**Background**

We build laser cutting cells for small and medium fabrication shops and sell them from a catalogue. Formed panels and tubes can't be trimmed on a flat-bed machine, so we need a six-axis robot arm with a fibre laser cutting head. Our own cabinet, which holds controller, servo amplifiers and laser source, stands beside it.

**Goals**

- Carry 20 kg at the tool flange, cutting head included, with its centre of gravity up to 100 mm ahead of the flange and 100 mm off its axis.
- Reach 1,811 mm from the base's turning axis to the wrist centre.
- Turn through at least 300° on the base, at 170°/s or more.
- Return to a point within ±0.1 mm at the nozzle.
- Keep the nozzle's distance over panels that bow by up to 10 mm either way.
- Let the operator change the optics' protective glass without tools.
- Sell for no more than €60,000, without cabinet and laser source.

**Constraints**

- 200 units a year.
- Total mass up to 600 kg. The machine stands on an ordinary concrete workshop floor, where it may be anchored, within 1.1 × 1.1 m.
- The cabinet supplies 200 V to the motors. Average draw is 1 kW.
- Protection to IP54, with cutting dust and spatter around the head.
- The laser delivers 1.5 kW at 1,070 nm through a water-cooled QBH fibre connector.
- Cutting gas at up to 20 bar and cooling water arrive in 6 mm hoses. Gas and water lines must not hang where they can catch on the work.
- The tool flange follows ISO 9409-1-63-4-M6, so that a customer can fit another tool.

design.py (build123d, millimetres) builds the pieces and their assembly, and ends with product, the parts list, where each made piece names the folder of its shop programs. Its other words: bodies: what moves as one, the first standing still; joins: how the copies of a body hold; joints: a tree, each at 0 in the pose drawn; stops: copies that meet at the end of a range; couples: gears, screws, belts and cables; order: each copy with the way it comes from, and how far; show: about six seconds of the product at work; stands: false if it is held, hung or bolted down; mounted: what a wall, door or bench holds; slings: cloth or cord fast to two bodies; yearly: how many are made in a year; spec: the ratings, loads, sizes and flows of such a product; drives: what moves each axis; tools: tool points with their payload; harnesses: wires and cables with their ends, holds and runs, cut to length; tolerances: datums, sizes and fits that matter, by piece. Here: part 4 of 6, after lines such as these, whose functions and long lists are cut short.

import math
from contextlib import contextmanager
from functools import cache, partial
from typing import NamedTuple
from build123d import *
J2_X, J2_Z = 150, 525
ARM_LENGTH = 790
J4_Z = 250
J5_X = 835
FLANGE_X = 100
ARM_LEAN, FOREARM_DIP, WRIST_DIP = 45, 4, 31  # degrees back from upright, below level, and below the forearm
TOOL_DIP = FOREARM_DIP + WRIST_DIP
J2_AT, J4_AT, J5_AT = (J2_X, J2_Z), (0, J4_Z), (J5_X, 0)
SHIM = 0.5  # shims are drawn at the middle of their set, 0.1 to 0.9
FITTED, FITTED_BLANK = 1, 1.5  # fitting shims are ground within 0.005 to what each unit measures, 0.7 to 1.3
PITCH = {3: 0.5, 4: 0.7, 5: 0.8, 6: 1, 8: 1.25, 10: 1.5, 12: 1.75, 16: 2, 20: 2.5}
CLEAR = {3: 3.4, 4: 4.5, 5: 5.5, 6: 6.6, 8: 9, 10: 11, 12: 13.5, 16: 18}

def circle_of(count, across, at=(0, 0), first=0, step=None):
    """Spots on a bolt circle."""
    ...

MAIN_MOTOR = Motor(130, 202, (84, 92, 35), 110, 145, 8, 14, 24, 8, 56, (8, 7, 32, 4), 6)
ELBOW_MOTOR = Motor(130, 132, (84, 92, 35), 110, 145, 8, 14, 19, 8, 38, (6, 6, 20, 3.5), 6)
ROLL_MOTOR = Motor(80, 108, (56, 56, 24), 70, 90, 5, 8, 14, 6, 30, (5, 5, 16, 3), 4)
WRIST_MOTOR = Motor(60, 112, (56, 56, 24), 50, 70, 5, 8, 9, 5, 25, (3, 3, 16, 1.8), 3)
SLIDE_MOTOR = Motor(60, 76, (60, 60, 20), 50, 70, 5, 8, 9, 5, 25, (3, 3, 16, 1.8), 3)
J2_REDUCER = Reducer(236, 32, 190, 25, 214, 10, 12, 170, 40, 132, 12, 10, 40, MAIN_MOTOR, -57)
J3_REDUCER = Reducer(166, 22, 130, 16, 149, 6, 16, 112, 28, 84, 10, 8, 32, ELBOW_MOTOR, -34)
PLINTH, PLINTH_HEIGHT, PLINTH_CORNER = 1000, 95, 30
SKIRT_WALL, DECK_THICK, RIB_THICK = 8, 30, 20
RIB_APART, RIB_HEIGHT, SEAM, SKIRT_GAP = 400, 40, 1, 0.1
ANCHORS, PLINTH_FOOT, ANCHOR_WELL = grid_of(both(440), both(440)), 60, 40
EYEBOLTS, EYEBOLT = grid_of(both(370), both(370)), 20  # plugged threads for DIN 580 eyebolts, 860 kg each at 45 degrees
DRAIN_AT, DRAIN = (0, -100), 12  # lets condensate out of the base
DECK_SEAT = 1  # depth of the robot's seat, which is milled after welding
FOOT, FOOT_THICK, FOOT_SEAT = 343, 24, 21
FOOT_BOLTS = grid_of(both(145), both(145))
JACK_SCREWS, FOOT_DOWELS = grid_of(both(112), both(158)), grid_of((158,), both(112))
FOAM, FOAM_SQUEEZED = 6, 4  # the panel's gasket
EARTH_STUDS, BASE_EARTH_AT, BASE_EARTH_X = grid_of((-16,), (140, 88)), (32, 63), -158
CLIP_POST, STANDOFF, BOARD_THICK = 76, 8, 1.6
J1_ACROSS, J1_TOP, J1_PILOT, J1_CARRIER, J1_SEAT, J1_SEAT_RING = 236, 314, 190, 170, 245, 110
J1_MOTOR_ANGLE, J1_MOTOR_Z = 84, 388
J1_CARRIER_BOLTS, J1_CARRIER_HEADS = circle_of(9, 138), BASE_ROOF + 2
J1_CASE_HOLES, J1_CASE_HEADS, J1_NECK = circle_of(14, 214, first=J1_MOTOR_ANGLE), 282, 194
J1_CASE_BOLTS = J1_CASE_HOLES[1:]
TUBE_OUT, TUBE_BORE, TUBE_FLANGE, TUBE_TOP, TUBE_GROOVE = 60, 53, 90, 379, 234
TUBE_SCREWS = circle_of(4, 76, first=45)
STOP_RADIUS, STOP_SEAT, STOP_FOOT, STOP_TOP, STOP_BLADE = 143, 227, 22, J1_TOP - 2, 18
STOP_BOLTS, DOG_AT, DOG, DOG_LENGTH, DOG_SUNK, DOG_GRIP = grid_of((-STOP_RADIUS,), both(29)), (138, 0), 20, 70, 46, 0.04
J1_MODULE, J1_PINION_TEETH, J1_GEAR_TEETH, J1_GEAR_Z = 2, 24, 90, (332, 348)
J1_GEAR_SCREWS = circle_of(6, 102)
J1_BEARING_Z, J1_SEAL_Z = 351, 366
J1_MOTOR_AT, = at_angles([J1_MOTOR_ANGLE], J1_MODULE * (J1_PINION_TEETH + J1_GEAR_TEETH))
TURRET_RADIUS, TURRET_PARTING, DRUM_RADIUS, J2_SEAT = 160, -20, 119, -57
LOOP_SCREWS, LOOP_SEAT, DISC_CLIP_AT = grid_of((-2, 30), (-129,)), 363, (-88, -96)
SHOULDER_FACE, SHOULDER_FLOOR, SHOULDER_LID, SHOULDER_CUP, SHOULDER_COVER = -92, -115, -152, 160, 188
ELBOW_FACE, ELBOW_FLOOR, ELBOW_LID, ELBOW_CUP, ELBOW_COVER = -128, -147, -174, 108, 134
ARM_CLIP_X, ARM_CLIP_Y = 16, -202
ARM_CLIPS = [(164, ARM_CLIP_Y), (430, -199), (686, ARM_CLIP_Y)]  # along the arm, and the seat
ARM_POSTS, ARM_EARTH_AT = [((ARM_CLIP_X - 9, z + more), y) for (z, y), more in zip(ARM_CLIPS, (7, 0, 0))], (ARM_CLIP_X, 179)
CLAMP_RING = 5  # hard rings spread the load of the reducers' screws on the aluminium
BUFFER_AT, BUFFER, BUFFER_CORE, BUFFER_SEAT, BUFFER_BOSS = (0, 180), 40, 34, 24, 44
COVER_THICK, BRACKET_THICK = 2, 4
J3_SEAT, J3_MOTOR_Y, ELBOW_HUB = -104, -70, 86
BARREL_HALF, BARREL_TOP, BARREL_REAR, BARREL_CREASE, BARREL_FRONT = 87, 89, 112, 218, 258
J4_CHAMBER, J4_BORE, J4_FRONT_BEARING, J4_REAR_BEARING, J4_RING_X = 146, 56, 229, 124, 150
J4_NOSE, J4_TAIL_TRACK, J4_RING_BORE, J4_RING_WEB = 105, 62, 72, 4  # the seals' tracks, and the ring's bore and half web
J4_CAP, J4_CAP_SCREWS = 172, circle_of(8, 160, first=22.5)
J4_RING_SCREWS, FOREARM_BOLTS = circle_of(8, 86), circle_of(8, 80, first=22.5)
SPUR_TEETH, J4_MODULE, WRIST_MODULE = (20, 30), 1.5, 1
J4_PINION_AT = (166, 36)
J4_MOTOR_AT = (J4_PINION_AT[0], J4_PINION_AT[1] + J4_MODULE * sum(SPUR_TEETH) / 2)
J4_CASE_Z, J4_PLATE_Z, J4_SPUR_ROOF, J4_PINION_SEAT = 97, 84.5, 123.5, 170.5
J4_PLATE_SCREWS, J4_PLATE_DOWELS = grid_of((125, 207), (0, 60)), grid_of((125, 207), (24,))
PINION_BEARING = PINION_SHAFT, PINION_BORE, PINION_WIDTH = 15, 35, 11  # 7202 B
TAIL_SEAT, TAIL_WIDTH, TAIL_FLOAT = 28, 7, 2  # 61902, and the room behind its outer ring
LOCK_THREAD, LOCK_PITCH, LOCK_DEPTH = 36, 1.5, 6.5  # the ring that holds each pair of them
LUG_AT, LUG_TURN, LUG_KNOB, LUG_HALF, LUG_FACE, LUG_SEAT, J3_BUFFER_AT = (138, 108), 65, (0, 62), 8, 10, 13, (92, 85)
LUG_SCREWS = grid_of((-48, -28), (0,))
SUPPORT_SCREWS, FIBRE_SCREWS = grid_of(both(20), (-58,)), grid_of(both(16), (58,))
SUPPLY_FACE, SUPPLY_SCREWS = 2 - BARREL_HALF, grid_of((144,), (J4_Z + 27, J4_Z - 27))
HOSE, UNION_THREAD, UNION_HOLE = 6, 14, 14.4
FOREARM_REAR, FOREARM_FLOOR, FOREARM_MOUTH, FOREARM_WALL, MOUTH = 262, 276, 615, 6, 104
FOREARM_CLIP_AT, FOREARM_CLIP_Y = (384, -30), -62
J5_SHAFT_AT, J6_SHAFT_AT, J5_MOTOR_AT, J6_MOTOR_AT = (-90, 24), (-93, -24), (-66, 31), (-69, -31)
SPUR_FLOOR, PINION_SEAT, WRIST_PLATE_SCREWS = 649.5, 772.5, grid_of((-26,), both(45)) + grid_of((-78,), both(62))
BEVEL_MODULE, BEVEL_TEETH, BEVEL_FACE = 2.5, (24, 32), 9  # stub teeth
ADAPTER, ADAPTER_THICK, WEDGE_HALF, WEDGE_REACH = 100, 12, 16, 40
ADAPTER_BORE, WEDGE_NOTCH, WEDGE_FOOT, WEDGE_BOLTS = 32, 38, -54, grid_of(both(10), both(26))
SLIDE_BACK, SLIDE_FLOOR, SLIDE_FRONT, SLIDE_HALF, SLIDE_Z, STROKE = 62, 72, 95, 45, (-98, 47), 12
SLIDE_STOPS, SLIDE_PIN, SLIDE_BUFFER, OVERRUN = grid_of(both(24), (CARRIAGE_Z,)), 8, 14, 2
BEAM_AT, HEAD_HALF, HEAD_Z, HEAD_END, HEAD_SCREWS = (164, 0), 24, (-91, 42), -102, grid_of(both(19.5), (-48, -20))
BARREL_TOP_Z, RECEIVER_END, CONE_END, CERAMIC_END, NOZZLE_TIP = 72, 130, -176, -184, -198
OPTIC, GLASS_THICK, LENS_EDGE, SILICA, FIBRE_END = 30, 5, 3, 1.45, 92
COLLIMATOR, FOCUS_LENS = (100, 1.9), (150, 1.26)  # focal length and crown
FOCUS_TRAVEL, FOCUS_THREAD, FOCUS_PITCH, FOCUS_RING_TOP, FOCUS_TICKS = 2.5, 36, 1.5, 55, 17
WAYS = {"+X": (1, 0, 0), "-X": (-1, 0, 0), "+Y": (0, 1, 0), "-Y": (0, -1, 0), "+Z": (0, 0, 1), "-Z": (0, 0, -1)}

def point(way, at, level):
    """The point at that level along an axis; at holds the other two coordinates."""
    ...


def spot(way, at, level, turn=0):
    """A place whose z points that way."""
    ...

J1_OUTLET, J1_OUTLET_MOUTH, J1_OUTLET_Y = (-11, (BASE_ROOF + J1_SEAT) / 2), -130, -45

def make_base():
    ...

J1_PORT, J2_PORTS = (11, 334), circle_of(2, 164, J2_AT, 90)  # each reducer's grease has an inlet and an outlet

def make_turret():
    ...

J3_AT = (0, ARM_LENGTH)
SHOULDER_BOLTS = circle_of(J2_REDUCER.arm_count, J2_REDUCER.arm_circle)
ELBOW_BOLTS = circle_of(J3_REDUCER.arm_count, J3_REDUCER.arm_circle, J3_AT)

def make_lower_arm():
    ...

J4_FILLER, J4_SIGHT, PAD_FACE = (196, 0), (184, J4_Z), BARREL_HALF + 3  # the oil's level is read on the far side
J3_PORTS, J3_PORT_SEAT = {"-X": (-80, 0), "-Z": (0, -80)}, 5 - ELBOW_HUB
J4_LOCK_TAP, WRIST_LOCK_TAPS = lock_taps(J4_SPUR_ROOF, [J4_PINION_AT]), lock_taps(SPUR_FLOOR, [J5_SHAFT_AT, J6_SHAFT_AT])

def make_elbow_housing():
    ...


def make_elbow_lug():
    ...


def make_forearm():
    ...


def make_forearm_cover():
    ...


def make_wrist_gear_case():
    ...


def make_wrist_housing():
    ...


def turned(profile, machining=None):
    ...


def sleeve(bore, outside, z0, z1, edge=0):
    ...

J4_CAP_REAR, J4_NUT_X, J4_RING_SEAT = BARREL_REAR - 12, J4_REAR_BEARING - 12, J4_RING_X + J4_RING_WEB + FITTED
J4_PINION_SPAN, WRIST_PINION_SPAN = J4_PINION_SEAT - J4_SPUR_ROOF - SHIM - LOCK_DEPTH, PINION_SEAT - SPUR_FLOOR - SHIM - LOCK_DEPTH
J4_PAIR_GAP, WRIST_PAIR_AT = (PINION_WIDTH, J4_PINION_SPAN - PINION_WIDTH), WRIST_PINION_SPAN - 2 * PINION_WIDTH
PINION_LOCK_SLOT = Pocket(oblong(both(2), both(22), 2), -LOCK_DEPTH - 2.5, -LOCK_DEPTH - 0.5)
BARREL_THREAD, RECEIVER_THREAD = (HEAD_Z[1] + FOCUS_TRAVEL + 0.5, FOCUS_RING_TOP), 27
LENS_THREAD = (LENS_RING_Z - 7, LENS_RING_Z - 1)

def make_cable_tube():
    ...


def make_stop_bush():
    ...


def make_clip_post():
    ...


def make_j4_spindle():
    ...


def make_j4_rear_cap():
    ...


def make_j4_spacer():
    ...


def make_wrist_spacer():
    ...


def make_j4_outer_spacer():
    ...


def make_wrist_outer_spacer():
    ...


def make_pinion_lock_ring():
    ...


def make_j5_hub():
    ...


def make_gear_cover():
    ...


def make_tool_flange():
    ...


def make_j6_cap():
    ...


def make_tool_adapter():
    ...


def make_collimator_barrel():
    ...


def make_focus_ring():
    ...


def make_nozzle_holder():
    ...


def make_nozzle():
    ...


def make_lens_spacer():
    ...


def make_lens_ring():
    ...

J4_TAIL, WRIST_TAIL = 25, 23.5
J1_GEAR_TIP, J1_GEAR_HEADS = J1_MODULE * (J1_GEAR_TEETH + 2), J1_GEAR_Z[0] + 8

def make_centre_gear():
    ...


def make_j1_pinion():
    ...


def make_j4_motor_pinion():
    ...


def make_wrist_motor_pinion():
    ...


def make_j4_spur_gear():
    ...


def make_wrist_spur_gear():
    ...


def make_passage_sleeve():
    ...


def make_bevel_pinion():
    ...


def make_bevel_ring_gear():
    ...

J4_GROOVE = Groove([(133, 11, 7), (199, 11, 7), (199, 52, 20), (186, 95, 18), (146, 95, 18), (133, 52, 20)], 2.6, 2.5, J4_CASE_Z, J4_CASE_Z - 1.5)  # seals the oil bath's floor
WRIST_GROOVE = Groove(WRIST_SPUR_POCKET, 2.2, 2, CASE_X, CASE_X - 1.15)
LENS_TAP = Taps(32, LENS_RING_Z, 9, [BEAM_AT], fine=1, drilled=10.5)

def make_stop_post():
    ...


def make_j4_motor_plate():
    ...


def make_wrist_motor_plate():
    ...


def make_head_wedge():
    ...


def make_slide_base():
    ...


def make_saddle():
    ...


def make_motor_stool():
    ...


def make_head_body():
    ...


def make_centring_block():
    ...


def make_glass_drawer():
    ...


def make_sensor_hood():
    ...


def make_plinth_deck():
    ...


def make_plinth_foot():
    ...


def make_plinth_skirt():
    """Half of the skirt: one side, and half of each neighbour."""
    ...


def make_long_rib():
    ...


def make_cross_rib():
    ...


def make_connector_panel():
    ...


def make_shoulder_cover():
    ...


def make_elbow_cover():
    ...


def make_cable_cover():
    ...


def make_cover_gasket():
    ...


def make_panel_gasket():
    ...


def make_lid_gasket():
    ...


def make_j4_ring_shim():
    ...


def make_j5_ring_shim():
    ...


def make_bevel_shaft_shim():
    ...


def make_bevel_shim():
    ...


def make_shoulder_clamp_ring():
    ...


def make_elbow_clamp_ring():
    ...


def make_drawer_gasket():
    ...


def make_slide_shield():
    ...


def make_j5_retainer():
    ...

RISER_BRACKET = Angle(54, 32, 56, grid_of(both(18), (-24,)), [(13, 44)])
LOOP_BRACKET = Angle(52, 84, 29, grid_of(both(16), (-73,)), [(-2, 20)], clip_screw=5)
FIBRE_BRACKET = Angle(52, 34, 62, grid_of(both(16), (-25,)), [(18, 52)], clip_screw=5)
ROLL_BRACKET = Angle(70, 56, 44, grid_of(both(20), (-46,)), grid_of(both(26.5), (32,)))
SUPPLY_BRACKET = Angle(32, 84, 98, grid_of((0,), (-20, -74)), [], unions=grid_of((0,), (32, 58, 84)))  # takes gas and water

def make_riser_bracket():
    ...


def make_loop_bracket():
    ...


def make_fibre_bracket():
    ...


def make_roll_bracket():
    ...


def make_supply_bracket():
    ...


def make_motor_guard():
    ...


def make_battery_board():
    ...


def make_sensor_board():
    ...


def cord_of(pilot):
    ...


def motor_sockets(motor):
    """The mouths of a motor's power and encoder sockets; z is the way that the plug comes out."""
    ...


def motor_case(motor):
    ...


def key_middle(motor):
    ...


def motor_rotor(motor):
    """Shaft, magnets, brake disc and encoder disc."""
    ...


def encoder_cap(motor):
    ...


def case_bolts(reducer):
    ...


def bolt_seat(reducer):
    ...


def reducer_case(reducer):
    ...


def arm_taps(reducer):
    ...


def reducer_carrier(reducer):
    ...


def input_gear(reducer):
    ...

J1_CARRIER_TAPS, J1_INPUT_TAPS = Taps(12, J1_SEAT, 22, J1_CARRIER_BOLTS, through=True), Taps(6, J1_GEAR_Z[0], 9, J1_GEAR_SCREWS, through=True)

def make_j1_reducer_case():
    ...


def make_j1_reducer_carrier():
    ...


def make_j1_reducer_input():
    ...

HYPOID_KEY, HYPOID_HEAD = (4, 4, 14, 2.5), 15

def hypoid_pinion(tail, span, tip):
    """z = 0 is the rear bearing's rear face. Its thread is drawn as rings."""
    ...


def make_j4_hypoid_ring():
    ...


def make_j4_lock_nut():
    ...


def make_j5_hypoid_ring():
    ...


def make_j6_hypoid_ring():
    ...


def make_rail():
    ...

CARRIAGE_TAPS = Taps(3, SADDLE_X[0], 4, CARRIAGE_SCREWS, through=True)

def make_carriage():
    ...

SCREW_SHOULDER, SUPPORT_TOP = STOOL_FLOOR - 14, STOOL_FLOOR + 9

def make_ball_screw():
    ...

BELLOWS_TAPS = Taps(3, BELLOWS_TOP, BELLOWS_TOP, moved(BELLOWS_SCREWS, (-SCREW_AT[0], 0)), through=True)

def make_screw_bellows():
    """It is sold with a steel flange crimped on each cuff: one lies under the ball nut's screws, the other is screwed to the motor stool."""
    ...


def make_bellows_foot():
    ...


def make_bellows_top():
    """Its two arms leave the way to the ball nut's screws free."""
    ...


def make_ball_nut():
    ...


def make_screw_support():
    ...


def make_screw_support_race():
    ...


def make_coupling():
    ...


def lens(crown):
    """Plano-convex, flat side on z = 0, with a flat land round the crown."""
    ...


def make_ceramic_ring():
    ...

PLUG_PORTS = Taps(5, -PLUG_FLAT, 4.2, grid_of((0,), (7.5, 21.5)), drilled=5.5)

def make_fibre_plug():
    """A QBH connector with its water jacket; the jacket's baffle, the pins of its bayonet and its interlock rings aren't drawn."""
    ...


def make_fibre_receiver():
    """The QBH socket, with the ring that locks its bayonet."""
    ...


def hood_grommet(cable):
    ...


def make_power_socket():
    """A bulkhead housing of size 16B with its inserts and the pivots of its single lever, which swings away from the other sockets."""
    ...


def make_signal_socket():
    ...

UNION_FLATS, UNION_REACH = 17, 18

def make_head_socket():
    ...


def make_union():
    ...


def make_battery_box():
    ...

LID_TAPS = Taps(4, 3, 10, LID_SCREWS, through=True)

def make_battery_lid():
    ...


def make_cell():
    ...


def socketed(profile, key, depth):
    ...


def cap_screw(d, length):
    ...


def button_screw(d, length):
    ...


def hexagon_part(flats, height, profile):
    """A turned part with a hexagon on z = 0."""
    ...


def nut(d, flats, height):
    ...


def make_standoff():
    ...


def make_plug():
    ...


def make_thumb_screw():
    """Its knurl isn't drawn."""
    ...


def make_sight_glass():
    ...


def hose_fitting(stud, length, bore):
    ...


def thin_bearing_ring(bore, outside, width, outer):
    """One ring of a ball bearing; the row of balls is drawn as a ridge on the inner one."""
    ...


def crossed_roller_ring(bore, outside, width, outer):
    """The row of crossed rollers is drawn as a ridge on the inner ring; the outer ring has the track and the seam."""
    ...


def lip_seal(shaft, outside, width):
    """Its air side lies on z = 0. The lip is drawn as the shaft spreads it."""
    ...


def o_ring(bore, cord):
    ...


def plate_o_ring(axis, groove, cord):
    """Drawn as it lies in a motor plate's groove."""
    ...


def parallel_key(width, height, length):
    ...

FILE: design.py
# P-clips by their bundle: from it to the screw, the rubber's run and arc, and the grams of band and rubber
CLIPS = {12: (15, 6.25, 288, 10.1, 1.8), 16: (16.5, 7.35, 293, 11.6, 2.3), 20: (17.5, 8.33, 298, 13.1, 2.8), 28: (19, 10.08, 304, 16, 3.8)}
BAND, BAND_THICK, LINER, LINER_WIDE = 15, 1, 1.8, 17.4


def clip_band(d):
    """A P-clip's band: the bundle runs along y above the origin, and the screw is at +x."""
    r, b, end = d / 2 + LINER + BAND_THICK / 2, 1.5 + BAND_THICK / 2, CLIPS[d][0] + 7.5
    loop, upper = r + BAND_THICK / 2, 1.5 * BAND_THICK + 0.2
    fall = math.degrees(math.asin((loop - upper - b) / (r + b)))
    bend = (r + b) * math.cos(math.radians(fall))
    with BuildPart() as band:
        with BuildLine(Plane.XZ) as path:
            Line((end, BAND_THICK / 2), (0, BAND_THICK / 2))
            CenterArc((0, loop), r, -90, -270 - fall)
            CenterArc((bend, upper + b), b, 180 - fall, 90 + fall)
            Line((bend, upper), (end, upper))
        with BuildSketch(Plane(origin=(end, 0, BAND_THICK / 2), x_dir=(0, 1, 0), z_dir=(-1, 0, 0))):
            Rectangle(BAND, BAND_THICK)
        sweep(path=path.line)
        with Locations((CLIPS[d][0], 0)):
            Cylinder(3.2, 10, mode=Mode.SUBTRACT)
        fillet(band.edges().filter_by(Axis.Z).group_by(Axis.X)[-1], 0.4 * BAND)
    return band.part


def clip_liner(d):
    with BuildPart() as liner:
        with BuildSketch(Plane.YZ) as channel:
            with Locations((0, (BAND_THICK + LINER - 0.8) / 2)):
                Rectangle(LINER_WIDE, BAND_THICK + LINER + 0.8)
            with Locations((0, BAND_THICK / 2)):
                Rectangle(BAND + 0.1, BAND_THICK + 0.1, mode=Mode.SUBTRACT)
            with Locations((0, -0.5)):
                Rectangle(BAND - 4, 1.2, mode=Mode.SUBTRACT)
        extrude(amount=CLIPS[d][1])
        revolve(channel.sketch, axis=Axis((0, 0, d / 2 + LINER + BAND_THICK), (0, 1, 0)), revolution_arc=CLIPS[d][2])
        split(bisect_by=Plane.XY)
    return liner.part


# ================================================================ Parts list
YELLOW, CHARCOAL, ORANGE, BLACK, RED = "#f0c814 paint", "#2e2e30 paint", "#e2561c paint", "#1b1b1d paint", "#d0141e plastic"
ANODISED, BRIGHT = "#1e1e20 anodised", "aluminium"
IRON, DUCTILE, A356, AL6061, S235, S355, DC01 = "cast iron", "ductile iron", "aluminium A356", "aluminium 6061-T6", "mild steel S235", "structural steel S355", "steel DC01"
GEAR_STEEL, ALLOY_STEEL, FREE_STEEL = "case-hardening steel 16MnCr5", "alloy steel 42CrMo4", "free-cutting steel 11SMnPb30"
PIECES, SHAPES = {}, {}


def thread(male, d, pitch, z0, z1):
    return {"male": male, "d": d, "pitch": pitch, "from": [0, 0, z0], "to": [0, 0, z1]}


def threads_of(taps, way="+Z"):
    return [{"male": False, "d": taps.size, "pitch": taps.pitch, "from": point(way, at, taps.mouth), "to": point(way, at, taps.mouth - sum(WAYS[way]) * taps.depth)} for at in taps.spots]


def made(function, material, finish, **more):
    folder = function.__name__.removeprefix("make_")
    name = folder.replace("_", " ").capitalize()
    PIECES[name], SHAPES[name] = {"folder": folder, "material": material, "finish": finish, **more}, function


def bought(name, sold_as, function, *sizes, **more):
    PIECES[name], SHAPES[name] = {"bought": sold_as, **more}, partial(function, *sizes)
    return name


for material, finish, functions in [
        (S235, CHARCOAL, [make_plinth_deck, make_plinth_foot, make_long_rib, make_cross_rib]), (S235, ORANGE, [make_plinth_skirt]),
        (IRON, CHARCOAL, [make_base]), (DUCTILE, YELLOW, [make_turret]),  # the turret takes the blows of the J1 and J2 stops
        (A356, YELLOW, [make_lower_arm, make_elbow_housing, make_elbow_lug, make_forearm, make_forearm_cover, make_wrist_gear_case, make_wrist_housing]),
        (S355, BLACK, [make_connector_panel]), (DC01, BLACK, [make_shoulder_cover]), (DC01, YELLOW, [make_elbow_cover, make_cable_cover]),
        (S235, BLACK, [make_riser_bracket, make_roll_bracket, make_fibre_bracket, make_supply_bracket]), (S235, YELLOW, [make_loop_bracket, make_motor_guard]), (S355, "blackened steel", [make_stop_post]),
        ("wear steel 450 HB", "blackened steel", [make_shoulder_clamp_ring, make_elbow_clamp_ring, make_j5_retainer]), ("stainless steel 304", "bright steel", [make_bevel_shim, make_slide_shield]),
        ("rubber NBR", "black rubber", [make_cover_gasket, make_drawer_gasket, make_lid_gasket]), ("foam", "black rubber", [make_panel_gasket]),  # closed-cell EPDM
        ("spring steel", "ground steel", [make_j4_ring_shim, make_j5_ring_shim, make_bevel_shaft_shim]),
        (GEAR_STEEL, "ground steel", [make_centre_gear, make_j1_pinion, make_j4_motor_pinion, make_wrist_motor_pinion, make_j4_spur_gear, make_wrist_spur_gear,
                                      make_bevel_pinion, make_bevel_ring_gear]),
        (ALLOY_STEEL, "blackened steel", [make_cable_tube, make_j4_spindle, make_j5_hub, make_tool_flange, make_stop_bush, make_passage_sleeve]),
        (FREE_STEEL, "blackened steel", [make_j4_spacer, make_wrist_spacer, make_j4_outer_spacer, make_clip_post, make_pinion_lock_ring]),
        (AL6061, YELLOW, [make_gear_cover, make_wrist_motor_plate]), (AL6061, BRIGHT, [make_slide_base, make_motor_stool, make_collimator_barrel, make_wrist_outer_spacer]),
        (AL6061, ANODISED, [make_j4_rear_cap, make_j4_motor_plate, make_j6_cap, make_tool_adapter, make_head_wedge, make_saddle, make_sensor_hood, make_lens_spacer,
                            make_head_body, make_lens_ring, make_focus_ring, make_glass_drawer, make_centring_block, make_nozzle_holder]),
        ("FR4", "green", [make_battery_board, make_sensor_board])]:
    for function in functions:
        made(function, material, finish)
for name, planned in {
        "Elbow housing": threads_of(J4_LOCK_TAP, "-Z"), "Wrist gear case": threads_of(WRIST_LOCK_TAPS, "-X"), "Pinion lock ring": [thread(True, LOCK_THREAD, LOCK_PITCH, 0, PINION_LOCK_SLOT.mouth)],
        "Head body": threads_of(LENS_TAP), "Lens ring": [thread(True, LENS_TAP.size, 1, *LENS_THREAD)],
        "Collimator barrel": [thread(True, FOCUS_THREAD, FOCUS_PITCH, *BARREL_THREAD)], "Focus ring": [thread(False, FOCUS_THREAD, FOCUS_PITCH, HEAD_Z[1], FOCUS_RING_TOP)]}.items():
    PIECES[name]["threads"] = planned
made(make_nozzle, "copper", "#3a2a24 copper", threads=[thread(True, 8, 0.75, CERAMIC_END + 5, CERAMIC_END + 1.5)])

STEEL = {"material": "bearing steel", "finish": "ground steel"}
for name, motor, rating, grams in [("Main", MAIN_MOTOR, "2.5 kW, 10 N m, 14 A, 4500 rpm, 12 N m brake", 13500), ("J3", ELBOW_MOTOR, "1 kW, 4.2 N m, 4500 rpm, 8 N m brake", 6800),
                                   ("J4", ROLL_MOTOR, "0.5 kW, 1.6 N m, 5000 rpm, 2 N m brake", 2200), ("Wrist", WRIST_MOTOR, "0.4 kW, 1.27 N m, 5000 rpm, 1.3 N m brake", 1600),
                                   ("Slide", SLIDE_MOTOR, "0.1 kW, 0.32 N m, 5000 rpm, 0.4 N m brake", 950)]:
    unit = f"AC servo motor {motor.frame} frame, 200 V, {rating}, absolute encoder" + ", with oil seal on its shaft" * (motor is not SLIDE_MOTOR)
    bought(f"{name} motor stator", unit, motor_case, motor, material="steel", finish=BLACK, grams=round(0.75 * grams))
    bought(f"{name} motor rotor", unit, motor_rotor, motor, material="steel", finish="bright steel", grams=round(0.22 * grams),
           threads=[thread(False, motor.end_screw, PITCH[motor.end_screw], motor.reach, motor.reach - 3 * motor.end_screw)])
    bought(f"{name} motor encoder", unit, encoder_cap, motor, material="PBT-GF30", finish="black plastic" if motor is SLIDE_MOTOR else RED, grams=round(0.03 * grams))
unit = "hollow cycloidal reducer 100C, 36 to 1, 980 N m, with angular-contact main bearings"
bought("J1 reducer case", unit, make_j1_reducer_case, material="steel", finish=BLACK, grams=8200)
bought("J1 reducer carrier", unit, make_j1_reducer_carrier, grams=8600, threads=threads_of(J1_CARRIER_TAPS, "-Z"), **STEEL)
bought("J1 reducer input", unit, make_j1_reducer_input, grams=1700, threads=threads_of(J1_INPUT_TAPS), **STEEL)
for name, reducer, rating, grams in [("J2", J2_REDUCER, "160E, 153 to 1, 1570 N m", (5800, 11400, 350)), ("J3", J3_REDUCER, "50E, 141 to 1, 490 N m", (2100, 3300, 150))]:
    unit = f"cycloidal reducer {rating}, with angular-contact main bearings"
    bought(f"{name} reducer case", unit, reducer_case, reducer, material="steel", finish=BLACK, grams=grams[0])
    bought(f"{name} reducer carrier", unit, reducer_carrier, reducer, grams=grams[1], threads=threads_of(arm_taps(reducer)), **STEEL)
    bought(f"{name} reducer input", unit, input_gear, reducer, grams=grams[2], **STEEL)
for name, rating, ring, sizes, grams in [("J4", "140, 48 to 1", make_j4_hypoid_ring, (J4_TAIL, J4_PINION_SPAN, 77), (1160, 120)),
                                         ("J5", "96, 48 to 1", make_j5_hypoid_ring, (WRIST_TAIL, WRIST_PINION_SPAN, 152), (300, 220)),
                                         ("J6", "96, 24 to 1", make_j6_hypoid_ring, (WRIST_TAIL, WRIST_PINION_SPAN, 152), (420, 220))]:
    unit = f"high-ratio hypoid reducer set {rating}, lapped pair"
    bought(f"{name} hypoid ring", unit, ring, grams=grams[0], **STEEL)
    bought(f"{name} hypoid pinion", unit, hypoid_pinion, *sizes, grams=grams[1], threads=[thread(False, 5, 0.8, -sizes[0], 10 - sizes[0])], **STEEL)
bought("J4 lock nut, thread lock", "bearing lock nut KM13 M65x2, DIN 981", make_j4_lock_nut, material="steel", finish="bright steel", grams=200, threads=[thread(False, 65, 2, 0, 12)])
unit = "profile rail and carriage miniature 15, long, 110 long, 6.37 kN"
bought("Rail", unit, make_rail, grams=117, **STEEL)
bought("Carriage", unit, make_carriage, grams=92, threads=threads_of(CARRIAGE_TAPS, "+X"), **STEEL)
unit = "ball screw and nut 10 x 2, thread 79 long, 2.4 kN"
bought("Ball screw", unit, make_ball_screw, grams=62, threads=[thread(True, 10, 2, -28, SCREW_SHOULDER), thread(True, 8, 1, SUPPORT_TOP - 1, SUPPORT_TOP + 7)], **STEEL)
bought("Ball nut", unit, make_ball_nut, grams=49, threads=[thread(False, 10, 2, -23, 5)], **STEEL)
unit = "ball screw support bearing unit FK8, angular-contact pair"
bought("Screw support", unit, make_screw_support, material="steel", finish="blackened steel", grams=110)
bought("Screw support race", unit, make_screw_support_race, grams=30, **STEEL)
bought("Screw lock nut, thread lock", "ISO4035 M8x1", nut, 8, 13, 4)
bought("Coupling", "clamp disc coupling 22 x 22, bores 6 and 9, 1.5 N m", make_coupling, material="aluminium", finish="#56626c paint", grams=18)
for name, (focal, crown) in [("Collimating lens", COLLIMATOR), ("Focus lens", FOCUS_LENS)]:
    bought(name, f"fused silica lens 30 mm, plano-convex, f {focal} mm, coated for 1070 nm", lens, crown, material="glass", finish="clear", grams=6)
bought("Cover glass", "fused silica protective window 30 x 5", turned, sleeve(0, OPTIC, 0, GLASS_THICK), material="glass", finish="clear", grams=8)
bought("Ceramic ring", "ceramic nozzle insulator M10x1 to M8x0.75, with sensing lead", make_ceramic_ring, material="ceramic", finish="#303030 plastic", grams=4,
       threads=[thread(True, 10, 1, CONE_END, CONE_END + 6), thread(False, 8, 0.75, CERAMIC_END, CERAMIC_END + 6)])
unit = "QBH delivery fibre connector and bayonet receiver, 1.5 kW, water-cooled, with interlock contacts"
bought("Fibre plug", unit, make_fibre_plug, material="stainless steel", finish=BLACK, grams=140, threads=threads_of(PLUG_PORTS, "-Y"))
bought("Fibre receiver", unit, make_fibre_receiver, material="aluminium", finish=BRIGHT, grams=120, threads=[thread(True, RECEIVER_THREAD, 1, BARREL_TOP_Z, BARREL_TOP_Z - 9)])
for fitting, union, bar, stud, pitch, length, bore, body in [("Hose fitting", "Bulkhead union", 10, 5, 0.8, 4, 2.6, {"material": "pbt", "finish": "black plastic", "grams": 7}),
                                                             ("Gas fitting", "Gas union", 25, 8, 1, 6, 4.6, {"material": "brass", "finish": "nickel", "grams": 20})]:
    bought(fitting, f"push-in elbow M{stud}x{pitch}, {HOSE} mm tube, swivelling, {bar} bar", hose_fitting, stud, length, bore, threads=[thread(True, stud, pitch, 0, -length)], **body)
    bought(union, f"push-in bulkhead union M{UNION_THREAD}x1 for {HOSE} mm tube, {bar} bar", make_union, material="brass", finish="nickel", grams=24, threads=[thread(True, UNION_THREAD, 1, 0, -15)])
for name, d, flats, grams in [("Panel nut", 12, 14, 1.6), ("Union nut", UNION_THREAD, UNION_FLATS, 2.4)]:
    bought(name, f"hex lock nut M{d}x1, {flats} across flats, 3 high", nut, d, flats, 3, material="brass", finish="nickel", grams=grams, threads=[thread(False, d, 1, 0, 3)])
bought("Water plug", "ISO4026 M5x6", socketed, sleeve(0, 5, -6, 0, 0.5), 2.5, 2.5)  # stainless, set in thread sealant
bought("Grease plug", "ISO4026 M6x8", socketed, sleeve(0, 6, -8, 0, 0.6), 3, 3)  # set in thread sealant
bought("Centring screw", "ISO4026 M4x6", socketed, sleeve(0, 4, -6, 0, 0.45), 2, 2.3)
bought("Barrel lock screw", "ISO4026 M4x8", socketed, sleeve(0, 4, -8, 0, 0.45), 2, 2.3)
bought("Thumb screw", "knurled thumb screw M3 x 10, low, head 12 x 2.5", make_thumb_screw, material="steel", finish="blackened steel", grams=2.7, threads=[thread(True, 3, 0.5, 0, -10)])
bought("Deck plug", f"threaded blanking plug M{EYEBOLT}, flush, hexagon socket", socketed, sleeve(0, EYEBOLT, -10, 0, 0.5), 8, 6, material="PA6", finish="#2e2e30 plastic", grams=3,
       threads=[thread(True, EYEBOLT, PITCH[EYEBOLT], 0, -10)])
bought("Anchor cap", f"push-in rubber plug for a {ANCHOR_WELL} mm hole, flush, epdm", turned, sleeve(0, ANCHOR_WELL + 1, -6, 0, 0.5), material="rubber", finish="#2e2e30 plastic", grams=9)
bought("Drain plug", f"drain and breather plug M{DRAIN}x1.5, sintered filter, IP66", hexagon_part, 17, 6, sleeve(5, DRAIN, -10, 6, 0.6), material="brass", finish="nickel", grams=18,
       threads=[thread(True, DRAIN, 1.5, 0, -10)])  # its filter isn't drawn
bought("Stop dog", f"hardened dowel pin {DOG} x {DOG_LENGTH}, steel, ground {DOG_GRIP} oversize", turned, sleeve(0, DOG + DOG_GRIP, 0, DOG_LENGTH, 1), material="bearing steel", finish="blackened steel", grams=172)
for name, cable in [("Hood grommet", 3), ("Hood grommet 4", 4)]:
    bought(name, f"split cable entry grommet 10 x 16, for a {cable} mm cable, nbr", hood_grommet, cable, material="rubber", finish="black rubber", grams=2.5)
bought("Oil plug", "screw plug DIN908 M10x1, steel, hexagon socket 5", make_plug, material="steel", finish="blackened steel", grams=7, threads=[thread(True, 10, 1, 0, -8)])
bought("Outlet plug", "taper screw plug DIN906 M10x1, steel, hexagon socket 5", socketed, sleeve(0, 10, -8, 0, 0.6), 5, 4, material="steel", finish="blackened steel", grams=3.9,
       threads=[thread(True, 10, 1, 0, -8)])  # set in thread sealant
bought("Motor plate O-ring", "O-ring 93 x 1.5, nbr", plate_o_ring, "X", WRIST_GROOVE, 1.5, material="rubber NBR", finish="black rubber", grams=0.7)
bought("J4 plate O-ring", "O-ring 86 x 2, nbr", plate_o_ring, "Z", J4_GROOVE, 2, material="rubber NBR", finish="black rubber", grams=1.1)
bought("Sealing ring", "flat sealing ring DIN 7603 10 x 14 x 1, copper, for M10", turned, sleeve(10.2, 14, 0, 1), material="copper, annealed", finish="copper", grams=0.64)
bought("Sight glass", "oil sight glass M16x1.5, with its seal", make_sight_glass, material="PA6", finish="clear", grams=5, threads=[thread(True, 16, 1.5, 0, -7)])
bought("Stop buffer", "rubber buffer sleeve 33.5 x 40 x 40", turned, sleeve(BUFFER_CORE - 0.5, BUFFER, 0, BUFFER, 0.5), material="rubber", finish="black rubber", grams=18)
bought("Slide buffer", "polyurethane buffer sleeve 7.8 x 14 x 23, 90 Shore A", turned, sleeve(SLIDE_PIN - 0.2, SLIDE_BUFFER, 0, SLIDE_FRONT - SLIDE_FLOOR), material="TPU", finish="black rubber", grams=3)
bought("Cable bush", "split rubber cable bush 63 x 26 x 8, nbr", turned, sleeve(26, TUBE_OUT + 3.5, 0, 8, 1), material="rubber", finish="black rubber", grams=25)
bought("Adapter bush", "split rubber cable bush 32 x 16 x 12, nbr", turned, sleeve(16, ADAPTER_BORE + 0.5, 0, ADAPTER_THICK, 2), material="rubber", finish="black rubber", grams=8)
unit = "round bellows 12 x 19, 5 to 33 long, coated aramid fabric, with two steel end flanges"
bought("Screw bellows", unit, make_screw_bellows, material="fabric", finish="black rubber", grams=2)
bought("Bellows foot", unit, make_bellows_foot, material="steel", finish="zinc steel", grams=8.1)
bought("Bellows top", unit, make_bellows_top, material="steel", finish="zinc steel", grams=7.3, threads=threads_of(BELLOWS_TAPS))
bought("Shim 35", "shim ring 25 x 35 x 0.5, steel, DIN 988", turned, sleeve(25, PINION_BORE - 0.1, 0, SHIM), material="steel", finish="bright steel", grams=1.8)
WASHER_M8, TOOTHED, LUG = 1.6, 0.6, 1
bought("Washer M8", "hardened washer 8.4 x 15 x 1.6, 300 HV, ISO 7092", turned, sleeve(8.4, 15, 0, WASHER_M8), material="steel", finish="blackened steel", grams=1.5)
bought("Toothed washer", "toothed lock washer 5.3 x 10 x 0.6, DIN 6798 A", turned, sleeve(5.3, 10, 0, TOOTHED), material="spring steel", finish="zinc steel", grams=0.3)
bought("Panel spacer", "spacer sleeve 5.3 x 10 x 4, steel", turned, sleeve(5.3, 10, 0, FOAM_SQUEEZED), material="steel", finish="zinc steel", grams=1.8)
bought("Power socket", "heavy-duty bulkhead socket 16B, modular, 250 V, 8 crimp contacts of 16 A and 36 of 10 A", make_power_socket, material="aluminium", finish="grey paint", grams=290)
bought("Signal socket", "M23 signal socket, 17 pins, panel thread M20x1.5", make_signal_socket, material="brass", finish="nickel", grams=45, threads=[thread(True, 20, 1.5, 0, -14)])
bought("Socket nut", "hex lock nut M20x1.5, 24 across flats, 3 high", nut, 20, 24, 3, material="brass", finish="nickel", grams=5, threads=[thread(False, 20, 1.5, 0, 3)])
bought("Head socket", "M12 panel socket, 12 pins, A-coded, solder cups", make_head_socket, material="brass", finish="nickel", grams=14, threads=[thread(True, 12, 1, 0, -10)])
unit = "panel battery box for 4 C cells in series, 6 V, with lid and leads"
bought("Battery box", unit, make_battery_box, material="ABS", finish="black plastic", grams=70, threads=threads_of(LID_TAPS))
bought("Battery lid", "lid of the battery box, with contact springs", make_battery_lid, material="ABS", finish="black plastic", grams=18)
bought("Backup cell", "alkaline cell LR14 (C), 1.5 V, for the encoders' memory", make_cell, material="steel", finish="#b06a2c paint", grams=66)
bought("Standoff", "hexagon standoff M3 x 8, male and female, brass", make_standoff, material="brass", finish="nickel", grams=2,
       threads=[thread(True, 3, 0.5, 0, -6), thread(False, 3, 0.5, STANDOFF, STANDOFF - 6)])
bought("Washer M16", "ISO7089 M16", turned, sleeve(17, 30, 0, 3))
for standard, d, flats, height in [("ISO4032", 3, 5.5, 2.4), ("ISO10511", 4, 7, 5), ("ISO4032", 5, 8, 4.7), ("ISO4032", 6, 10, 5.2)]:
    bought(f"Nut M{d}", f"{standard} M{d}", nut, d, flats, height)

# ================================================================ Assembly, in its order
BASE = Pos(0, 0, PLINTH_HEIGHT - DECK_SEAT) * Rot(0, 0, -90)
ARM = BASE * Pos(J2_X, 0, J2_Z) * Rot(0, -ARM_LEAN, 0)
ELBOW = ARM * Pos(0, 0, ARM_LENGTH) * Rot(0, ARM_LEAN + FOREARM_DIP, 0)
FOREARM = ELBOW * Pos(0, 0, J4_Z)
WRIST = FOREARM * Pos(J5_X, 0, 0) * Rot(0, WRIST_DIP, 0)
HEAD = WRIST * Pos(FLANGE_X, 0, 0) * Rot(0, -TOOL_DIP, 0)
FLIP = Rot(180, 0, 0)
PLACES, BODIES, JOINS, BENCHES, HOLDS = {}, {"base": []}, [], [[]], {}


def up(z):
    return Pos(0, 0, z)


def where(place, local=(0, 0, 0)):
    return [round(v, 3) for v in (place * Pos(*local)).position]


def toward(place, local=(0, 0, 1)):
    return [round(v, 6) for v in (place * Pos(*local)).position - place.position]


def copy(piece, body, place):
    PLACES.setdefault(piece, []).append(place)
    name = f"{piece}-{len(PLACES[piece])}"
    BODIES.setdefault(body, []).append(name)
    return name


def put(names, side, travel):
    """A step of the order: these come from the way that side's z points."""
    BENCHES[-1].append({"put": list(names), "from": toward(side), "travel": travel})


def fit(piece, body, place, travel=60, side=None, press=None):
    name = copy(piece, body, place)
    put([name], side or place, travel)
    if press:
        JOINS.append([name, press, "press"])
    return name


def several(piece, body, place, spots, travel):
    names = [copy(piece, body, place * Pos(*at)) for at in spots]
    put(names, place, travel)
    return names


@contextmanager
def bench(name, side, travel):
    """What is fitted inside is built aside, and then put in as one."""
    BENCHES.append([])
    yield
    steps = BENCHES.pop()
    BENCHES[-1].append({"group": name, "steps": steps})
    put([f"@{name}"], side, travel)


def screws(d, length, body, frame, way="+Z", level=0, spots=((0, 0),), button=False, lock=True):
    """Cap screws of class 12.9, or button heads for covers, that bear on that level. Those in a lock nut or in plastic take no thread lock."""
    piece = (bought(f"Cover screw M{d}x{length}" + ", thread lock" * lock, f"ISO7380 M{d}x{length}", button_screw, d, length, finish="blackened steel") if button else
             bought(f"Screw M{d}x{length}, thread lock", f"ISO4762 M{d}x{length}", cap_screw, d, length, finish="blackened steel"))
    names = [copy(piece, body, frame * spot(way, at, level)) for at in spots]
    put(names, frame * spot(way, (0, 0), 0), length + 5)
    return names


def nuts(d, body, frame, way, level, spots):
    put([copy(f"Nut M{d}", body, frame * spot(way, at, level)) for at in spots], frame * spot(way, (0, 0), 0), 15)


def bearing(name, sold_as, sizes, place, outer, inner, side=None, travel=60):
    """outer and inner: the body of each ring, and the copy that it is pressed to."""
    rings, shape = [], crossed_roller_ring if sold_as.startswith("crossed") else thin_bearing_ring
    for ring, (body, *seat) in (("outer", outer), ("inner", inner)):
        grams = round((sizes[1] ** 2 - sizes[0] ** 2) * sizes[2] * (0.003 if ring == "outer" else 0.0021))
        piece = bought(f"{name} {ring} ring", sold_as, shape, *sizes, ring == "outer", grams=grams, **STEEL)
        rings.append(copy(piece, body, place))
        JOINS.extend([rings[-1], on, "press"] for on in seat)
    put(rings, side or place, travel)


def seal(sizes, body, place, seat, side=None, travel=30):
    piece = bought(f"Shaft seal {sizes[0]}", "rotary shaft seal {} x {} x {}, type A, nbr".format(*sizes), lip_seal, *sizes, material="rubber", finish="black rubber", grams=round(0.08 * sizes[0] * sizes[2]))
    fit(piece, body, place, travel, side or place * FLIP, seat)


def face_ring(pilot, body, place, side=None):
    """The O-ring in a flange's groove, which lies on the +z side of place."""
    cord = cord_of(pilot)
    fit(bought(f"O-ring {pilot + 2}", f"ORING {pilot + 2}x{cord}", o_ring, pilot + 2, cord), body, place * up(0.39 * cord), 40, side or place * FLIP)


def spigot_ring(d, body, place):
    name = copy(bought(f"O-ring {d - 3.5}", f"ORING {d - 3.5}x2", o_ring, d - 3.5, 2), body, place * up(1.35))
    BENCHES[-1].append({"put": [name], "in_place": "opened"})


def plug(body, place):
    fit("Sealing ring", body, place, 20)
    fit("Oil plug", body, place * up(1), 20)


def buffer(body, place):
    """An end stop: a steel bush in a rubber sleeve."""
    bush = fit("Stop bush", body, place, 30)
    screws(16, 50, body, place, level=BUFFER_SEAT)
    fit("Stop buffer", body, place, 45, press=bush)


def key(sizes, shaft, middle, body, place):
    width, height, length, depth = sizes
    piece = bought(f"Key {width}x{length}", f"parallel key DIN6885 A {width} x {height} x {length}, steel C45", parallel_key, width, height, length,
                   material="steel C45", finish="bright steel", grams=round(0.0073 * width * height * length, 1))
    fit(piece, body, place * spot("+X", (0, middle), shaft / 2 - depth, 90), 10)


def end_screw(d, across, body, place):
    """The washer and screw that hold a gear on its shaft."""
    thick, length = {3: (1.5, 8), 4: (1.5, 10), 5: (2, 10), 6: (3, 16)}[d]
    washer = bought(f"End washer M{d}", f"shaft end washer {CLEAR[d]} x {across} x {thick}, hardened", turned, sleeve(CLEAR[d], across, 0, thick),
                    material="steel", finish="blackened steel", grams=round(0.006 * across ** 2 * thick, 1))
    fit(washer, body, place, 20)
    screws(d, length, body, place, level=thick)


def meshing(place, other, teeth=0):
    """Turns a gear's place until a tooth points at the other's axis; with teeth given, a gap."""
    aim = (place.inverse() * other).position
    return place * Rot(0, 0, math.degrees(math.atan2(aim.Y, aim.X)) + (180 / teeth if teeth else 0))


MOTORS = {}


def motor_unit(axis, kind, motor, body, place, gear=None, rotor=None, washer=0):
    """A motor gets its O-ring, key and gear on the bench, and is then screwed to its seat."""
    rotor, turning = rotor or place, f"{axis} rotor"
    with bench(f"{axis} motor", place * FLIP, motor.reach + 25):
        names = [copy(f"{kind} motor stator", body, place), copy(f"{kind} motor rotor", turning, rotor), copy(f"{kind} motor encoder", body, place)]
        put(names, place, 10)
        if gear:
            face_ring(motor.pilot, body, place * FLIP)
            key(motor.key, motor.shaft, key_middle(motor), turning, rotor)
            names.append(fit(gear, turning, rotor))
            end_screw(motor.end_screw, washer, turning, rotor * up(motor.reach + 0.5)) if washer else screws(6, 20, turning, rotor, level=motor.reach + 6)
    screws(motor.screw, 25 if motor.screw == 8 else 14, body, place, "-Z", -motor.flange, circle_of(4, motor.circle, first=45))
    MOTORS[axis] = {"copies": names, "place": place, "body": body, "sockets": [place * mouth for mouth in motor_sockets(motor)]}


def reducer_unit(axis, reducer, place, case_body, carrier_body, length):
    with bench(f"{axis} reducer", place, 60):
        put([copy(f"{axis} reducer case", case_body, place), copy(f"{axis} reducer carrier", carrier_body, ARM * spot("-Y", *{"J2": ((0, 0), J2_SEAT), "J3": (J3_AT, J3_SEAT)}[axis]))], place, 10)
        face_ring(reducer.pilot, case_body, place)
    screws(reducer.case_screw, length, case_body, place, "+Z", bolt_seat(reducer), case_bolts(reducer))


def pinion_unit(axis, body, place, span, kind):
    """A hypoid pinion goes into its bore with its bearings on it. The shim sets the mesh, and the lock ring is set in thread lock."""
    turning, back = f"{axis} pinion", place * FLIP
    pair = "Pinion bearing", "angular contact ball bearing 7202 B, 15 x 35 x 11, 40 degrees, 8.8 kN, flush-ground for light preload", PINION_BEARING
    tail = "Pinion tail bearing", "deep groove ball bearing 61902, 15 x 28 x 7, open, 4.36 kN", (PINION_SHAFT, TAIL_SEAT, TAIL_WIDTH)
    fronts, rear = ([span - PINION_WIDTH, WRIST_PAIR_AT], tail) if kind == "Wrist" else ([span - PINION_WIDTH], pair)
    fit("Shim 35", body, place * up(span), span + 40, back)
    with bench(f"{axis} pinion shaft", back, span + 80):
        shaft = fit(f"{axis} hypoid pinion", turning, place)
        for level in fronts:
            bearing(*pair, place * up(level), [body], [turning, shaft], back, span + 30)
        fit(f"{kind} spacer", turning, place, span + 30, back)
        fit(f"{kind} outer spacer", body, place, span + 30, back)
        bearing(*rear, place, [body], [turning, shaft], back)
        key(HYPOID_KEY, 12, -9, turning, place)
    fit("Pinion lock ring", body, place, 40, back)


def tail_gear(axis, gear, place, tail):
    fit(gear, f"{axis} pinion", place, 40, place * FLIP)
    end_screw(5, 20, f"{axis} pinion", place * up(-tail - 0.5) * FLIP)


def dowels(d, length, body, frame, way, floor, spots, seat):
    for at in spots:
        fit(bought(f"Dowel {d}x{length}", f"ISO2338 {d}x{length}", turned, sleeve(0, d, 0, length, d / 10)), body, frame * spot(way, at, floor), 20, press=seat)


def clip(name, d, body, place, through=0, side=None, length=12):
    """A P-clip, with its screw at place; through a bracket it takes a nut. The largest has the nut on its own side, as no head passes its loop."""
    screw, aside = (5, 0.65) if d == 20 else (6, 0)
    sold_as, seat = f"P-clip {d} mm, band 15 wide, rubber-lined steel, M6", place * Pos(-CLIPS[d][0] - aside, 0)
    parts = [copy(bought(f"P-clip {d} band", sold_as, clip_band, d, material="zinc steel", finish="zinc steel", grams=CLIPS[d][3]), body, seat),
             copy(bought(f"P-clip {d} liner", sold_as, clip_liner, d, material="rubber", finish="black rubber", grams=CLIPS[d][4], flexible=True), body, seat)]
    put(parts, side or place, 25)
    HOLDS[name] = {"by": parts[1], "at": where(seat, (0, 0, d / 2 + LINER + BAND_THICK)), "along": toward(place, (0, 1, 0))}
    if d == max(CLIPS):
        fit("Nut M6", body, place * up(2.2) * Rot(0, 0, 90), 15, place * Rot(0, 90, 0))
        return screws(screw, length, body, place, "-Z", -through)
    screws(screw, 10 + through // 2 * 2 if through else length, body, place, level=2.2)
    if through:
        nuts(screw, body, place, "-Z", -through, [(0, 0)])


EARTHS = {}


def earth_screw(name, body, place):
    """A ring lug lies between a toothed washer and the head; its wire leaves along y."""
    fit("Toothed washer", body, place, 15)
    EARTHS[name] = *screws(5, 12, body, place, level=TOOTHED + LUG), place * up(TOOTHED)


def bracket(piece, angle, body, place, length=12):
    fit(piece, body, place, 30)
    screws(6, length, body, place, "+Z", angle.thick, angle.foot_holes)


# ---------------------------------------------------------------- Plinth, welded upside down
UNDER = Location() * FLIP
with bench("plinth", Location(), 100):
    deck = fit("Plinth deck", "base", up(PLINTH_HEIGHT - DECK_THICK))
    for turn, piece in [(0, "Long rib"), (180, "Long rib"), (90, "Cross rib"), (270, "Cross rib")]:
        JOINS.append([fit(piece, "base", Rot(0, 0, turn) * Pos(0, RIB_APART / 2, PLINTH_HEIGHT - DECK_THICK - RIB_HEIGHT / 2), 80, UNDER), deck, "weld"])
    for turn in (0, 180):
        JOINS.append([fit("Plinth skirt", "base", Rot(0, 0, turn), 120, UNDER), deck, "weld"])
    JOINS.append(["Plinth skirt-2", "Plinth skirt-1", "weld"])  # ground flush
    FEET = several("Plinth foot", "base", up(PLINTH_HEIGHT - DECK_THICK) * FLIP, ANCHORS, 80)
    JOINS += [[foot, deck, "weld"] for foot in FEET]
fit("Drain plug", "base", spot("-Z", DRAIN_AT, PLINTH_HEIGHT - DECK_THICK), 15)
several("Deck plug", "base", up(PLINTH_HEIGHT), EYEBOLTS, 20)
JOINS += [[cap, deck, "press"] for cap in several("Anchor cap", "base", up(PLINTH_HEIGHT), ANCHORS, 20)]
dowels(12, 24, "base", BASE, "+Z", -14, FOOT_DOWELS, deck)

# ---------------------------------------------------------------- J1: the reducer is bolted to the turret, both to the base, and all three to the plinth
J1_MOTOR = BASE * spot("-Z", J1_MOTOR_AT, J1_MOTOR_Z)
CENTRE = meshing(BASE, J1_MOTOR)
with bench("J1 unit", BASE, 60):
    fit("Base", "base", BASE)
    fit("Stop post", "base", BASE)
    screws(12, 30, "base", BASE, "+Z", STOP_SEAT + STOP_FOOT - 12, STOP_BOLTS)
    with bench("tube", BASE, 60):
        fit("Cable tube", "base", BASE)
        spigot_ring(TUBE_OUT, "base", BASE * up(TUBE_GROOVE))
    screws(5, 12, "base", BASE, "+Z", J1_SEAT + 5, TUBE_SCREWS)
    with bench("turret", BASE, 160):
        fit("Turret", "turret", BASE)
        seal((TUBE_OUT, 80, 8), "turret", BASE * up(J1_SEAL_Z + 8) * FLIP, "Turret-1", UNDER, 70)
        fit("Stop dog", "turret", BASE * spot("-Z", DOG_AT, J1_TOP + DOG_SUNK), press="Turret-1")
        with bench("J1 reducer", UNDER, 80):
            put([copy("J1 reducer carrier", "base", BASE), copy("J1 reducer case", "turret", BASE), copy("J1 reducer input", "centre gear", CENTRE)], BASE, 10)
            face_ring(J1_SEAT_RING, "base", BASE * up(J1_SEAT))
            face_ring(J1_PILOT, "turret", BASE * up(J1_TOP) * FLIP)
            fit("Centre gear", "centre gear", CENTRE)
            screws(6, 16, "centre gear", CENTRE, "+Z", J1_GEAR_HEADS, J1_GEAR_SCREWS)
            bearing("Thin bearing 80", "deep groove ball bearing 61816, 80 x 100 x 10, open, 12.7 kN", (80, 100, 10), BASE * up(J1_BEARING_Z), ["turret"], ["centre gear", "Centre gear-1"])
        screws(10, 50, "turret", BASE, "-Z", J1_CASE_HEADS, J1_CASE_BOLTS)
    screws(12, 45, "base", BASE, "-Z", J1_CARRIER_HEADS, J1_CARRIER_BOLTS)
several("Washer M16", "base", BASE * up(FOOT_SEAT), FOOT_BOLTS, 30)
screws(16, 50, "base", BASE, "+Z", FOOT_SEAT + 3, FOOT_BOLTS)
earth_screw("base earth", "base", BASE * spot("-X", BASE_EARTH_AT, BASE_EARTH_X, 90))
fit("Outlet plug", "base", BASE * spot("-Y", J1_OUTLET, J1_OUTLET_MOUTH + 1.5), 20)
for port in (spot("-X", J1_PORT, -161), *(spot("+Y", at, 0) for at in J2_PORTS)):
    plug("turret", BASE * port)
RISER = BASE * Pos(-6, 14, J1_MOTOR_Z) * Rot(0, 0, 180)
bracket("Riser bracket", RISER_BRACKET, "turret", RISER, 10)
clip("riser", 28, "turret", RISER * spot("+Y", RISER_BRACKET.leg_holes[0], 0), BRACKET_THICK, BASE, 14)
clip("disc", 20, "turret", BASE * spot("+Z", DISC_CLIP_AT, LOOP_SEAT, 25))
LOOP = BASE * Pos(14, ARM_CLIP_Y, LOOP_SEAT) * Rot(0, 0, 180)
bracket("Loop bracket", LOOP_BRACKET, "turret", LOOP)
clip("loop", 20, "turret", LOOP * spot("+Y", LOOP_BRACKET.leg_holes[0], 0, -60), BRACKET_THICK)
motor_unit("J1", "Main", MAIN_MOTOR, "turret", J1_MOTOR, "J1 pinion", meshing(J1_MOTOR, BASE, J1_PINION_TEETH), 32)

# ---------------------------------------------------------------- J2 and lower arm
RIGHT = BASE * spot("-Y", (0, 0), 0)
reducer_unit("J2", J2_REDUCER, BASE * spot("-Y", J2_AT, J2_SEAT), "turret", "lower arm", 35)
motor_unit("J2", "Main", MAIN_MOTOR, "turret", BASE * spot("-Y", J2_AT, 0, 90), "J2 reducer input")
fit("Lower arm", "lower arm", ARM, 12, RIGHT)
fit("Shoulder clamp ring", "lower arm", ARM * spot("-Y", (0, 0), SHOULDER_FLOOR), 90)
screws(12, 40, "lower arm", ARM, "-Y", SHOULDER_FLOOR - CLAMP_RING, SHOULDER_BOLTS)
buffer("lower arm", ARM * spot("+Y", BUFFER_AT, SHOULDER_FACE))
for name, (z, seat) in zip(("arm low", "arm middle", "arm high"), ARM_CLIPS):
    clip(name, 20, "lower arm", ARM * spot("-Y", (ARM_CLIP_X, z), seat))
earth_screw("arm earth", "lower arm", ARM * spot("-Y", ARM_EARTH_AT, ARM_CLIP_Y))

# ---------------------------------------------------------------- Elbow with J3 and J4
J4 = FOREARM * spot("+X", (0, 0), 0)
J4_MOTOR = ELBOW * spot("+Z", J4_MOTOR_AT, J4_PLATE_Z, 90)
J4_PINION = meshing(ELBOW * spot("+Z", J4_PINION_AT, J4_SPUR_ROOF + LOCK_DEPTH), J4_MOTOR)
with bench("elbow", RIGHT * FLIP, 60):
    fit("Elbow housing", "elbow", ELBOW)
    with bench("spindle", J4, 180):
        fit("J4 spindle", "forearm", J4)
        bearing("Thin bearing 100", "thin section bearing 100 x 125 x 13, angular, 18.3 kN", (100, 125, 13), J4 * up(J4_FRONT_BEARING), ["elbow"], ["forearm", "J4 spindle-1"], J4 * FLIP, 150)
    fit("J4 ring shim", "forearm", J4 * up(J4_RING_SEAT - FITTED), 70, J4 * FLIP)
    fit("J4 hypoid ring", "forearm", J4 * up(J4_RING_X), 70, J4 * FLIP)
    screws(6, 16, "forearm", J4, "-Z", J4_RING_X - J4_RING_WEB, J4_RING_SCREWS)
    with bench("rear cap", J4 * FLIP, 50):
        fit("J4 rear cap", "elbow", J4)
        spigot_ring(J4_CHAMBER, "elbow", J4 * up(BARREL_REAR + 4))
    screws(5, 25, "elbow", J4, "-Z", J4_CAP_REAR, J4_CAP_SCREWS)
    bearing("Thin bearing 70", "thin section bearing 70 x 90 x 10, angular, 13 kN", (70, 90, 10), J4 * up(J4_REAR_BEARING), ["elbow"], ["forearm"], J4 * FLIP)
    fit("J4 lock nut, thread lock", "forearm", J4 * up(J4_NUT_X), 30, J4 * FLIP)
    seal((J4_TAIL_TRACK, 90, 10), "elbow", J4 * up(J4_CAP_REAR + 1), "J4 rear cap-1")
    seal((J4_NOSE, 125, 13), "elbow", J4 * up(BARREL_FRONT - 1) * FLIP, "Elbow housing-1")
    pinion_unit("J4", "elbow", J4_PINION, J4_PINION_SPAN, "J4")
    tail_gear("J4", "J4 spur gear", J4_PINION, J4_TAIL)
    dowels(5, 16, "elbow", ELBOW, "-Z", J4_CASE_Z + 8, J4_PLATE_DOWELS, "Elbow housing-1")
    with bench("J4 plate", ELBOW * FLIP, 30):
        fit("J4 motor plate", "elbow", ELBOW)
        fit("J4 plate O-ring", "elbow", ELBOW, 20)
    screws(5, 16, "elbow", ELBOW, "-Z", J4_PLATE_Z + 6, J4_PLATE_SCREWS)
    motor_unit("J4", "J4", ROLL_MOTOR, "elbow", J4_MOTOR, "J4 motor pinion", meshing(J4_MOTOR, J4_PINION, SPUR_TEETH[0]), 18)
    for port in (spot("+Z", J4_FILLER, J4_Z + BARREL_TOP + 1), *(spot(way, at, J3_PORT_SEAT) for way, at in J3_PORTS.items())):
        plug("elbow", ELBOW * port)
    fit("Sight glass", "elbow", ELBOW * spot("-Y", J4_SIGHT, SUPPLY_FACE), 20)
    reducer_unit("J3", J3_REDUCER, ELBOW * spot("-Y", (0, 0), J3_SEAT), "elbow", "lower arm", 25)
    motor_unit("J3", "J3", ELBOW_MOTOR, "elbow", ELBOW * spot("-Y", (0, 0), J3_MOTOR_Y, -90), "J3 reducer input")
    buffer("elbow", ELBOW * spot("-Y", J3_BUFFER_AT, J3_SEAT))
    CROOK = ELBOW * spot("-Y", LUG_AT, J3_SEAT, LUG_TURN)
    fit("Elbow lug", "elbow", CROOK, 30)
    screws(6, 25, "elbow", CROOK, "+Z", LUG_SEAT, LUG_SCREWS)
    clip("elbow", 20, "elbow", CROOK * spot("+Y", LUG_KNOB, LUG_FACE, 105))
    SUPPORT = FOREARM * spot("-X", (0, SUPPORT_SCREWS[0][1] - ROLL_BRACKET.foot_holes[0][1]), J4_CAP_REAR, 180)
    bracket("Roll bracket", ROLL_BRACKET, "elbow", SUPPORT)
    clip("roll", 12, "elbow", SUPPORT * spot("+Y", ROLL_BRACKET.leg_holes[1], 0), BRACKET_THICK)
    clip("conduit", 16, "elbow", SUPPORT * spot("+Y", ROLL_BRACKET.leg_holes[0], 0, 180), BRACKET_THICK)
    INLET = FOREARM * spot("-X", (0, FIBRE_SCREWS[0][1] + FIBRE_BRACKET.foot_holes[0][1]), J4_CAP_REAR)
    bracket("Fibre bracket", FIBRE_BRACKET, "elbow", INLET)
    clip("fibre", 20, "elbow", INLET * spot("+Y", FIBRE_BRACKET.leg_holes[0], 0), BRACKET_THICK)
fit("Elbow clamp ring", "lower arm", ARM * spot("-Y", J3_AT, ELBOW_FLOOR), 80)
screws(10, 35, "lower arm", ARM, "-Y", ELBOW_FLOOR - CLAMP_RING, ELBOW_BOLTS)
SUPPLY = ELBOW * spot("-Y", SUPPLY_SCREWS[0], SUPPLY_FACE) * Pos(0, -SUPPLY_BRACKET.foot_holes[0][1])
bracket("Supply bracket", SUPPLY_BRACKET, "elbow", SUPPLY)
UNIONS = [(fit(piece, "elbow", SUPPLY * spot("+Y", at, 0), 25), SUPPLY * spot("-Y", at, -UNION_REACH))
          for piece, at in zip(("Gas union", "Bulkhead union", "Bulkhead union"), SUPPLY_BRACKET.unions)]
put([copy("Union nut", "elbow", SUPPLY * spot("-Y", at, -BRACKET_THICK)) for at in SUPPLY_BRACKET.unions], ELBOW * FLIP, 25)

# ---------------------------------------------------------------- Forearm, and the wrist unit with J5 and J6
J5, J6, CASE = WRIST * spot("-Y", (0, 0), 0), WRIST * spot("+X", (0, 0), 0), FOREARM * spot("-Y", J5_AT, 0)
BEVEL = J5 * Rot(0, 0, 180 / BEVEL_TEETH[0])
J5_MOTOR, J6_MOTOR = (FOREARM * spot("+X", at, FOREARM_MOUTH) for at in (J5_MOTOR_AT, J6_MOTOR_AT))
J5_PINION, J6_PINION = (meshing(FOREARM * spot("+X", at, SPUR_FLOOR + LOCK_DEPTH), motor) for at, motor in ((J5_SHAFT_AT, J5_MOTOR), (J6_SHAFT_AT, J6_MOTOR)))
fit("Forearm", "forearm", FOREARM, 30, J4)
BENCHES[-1].append({"put": [copy("Washer M8", "forearm", J4 * Pos(*at, FOREARM_FLOOR)) for at in FOREARM_BOLTS],  # in by the mouth, and over the clip's post
                    "path": [toward(FOREARM, move) for move in ((20, 0, 0), (0, 0, 2), (FOREARM_MOUTH - FOREARM_FLOOR, 0, 0))]})
screws(8, 25, "forearm", J4, "+Z", FOREARM_FLOOR + WASHER_M8, FOREARM_BOLTS)
clip("forearm", 12, "forearm", FOREARM * spot("-Y", FOREARM_CLIP_AT, FOREARM_CLIP_Y, -90))
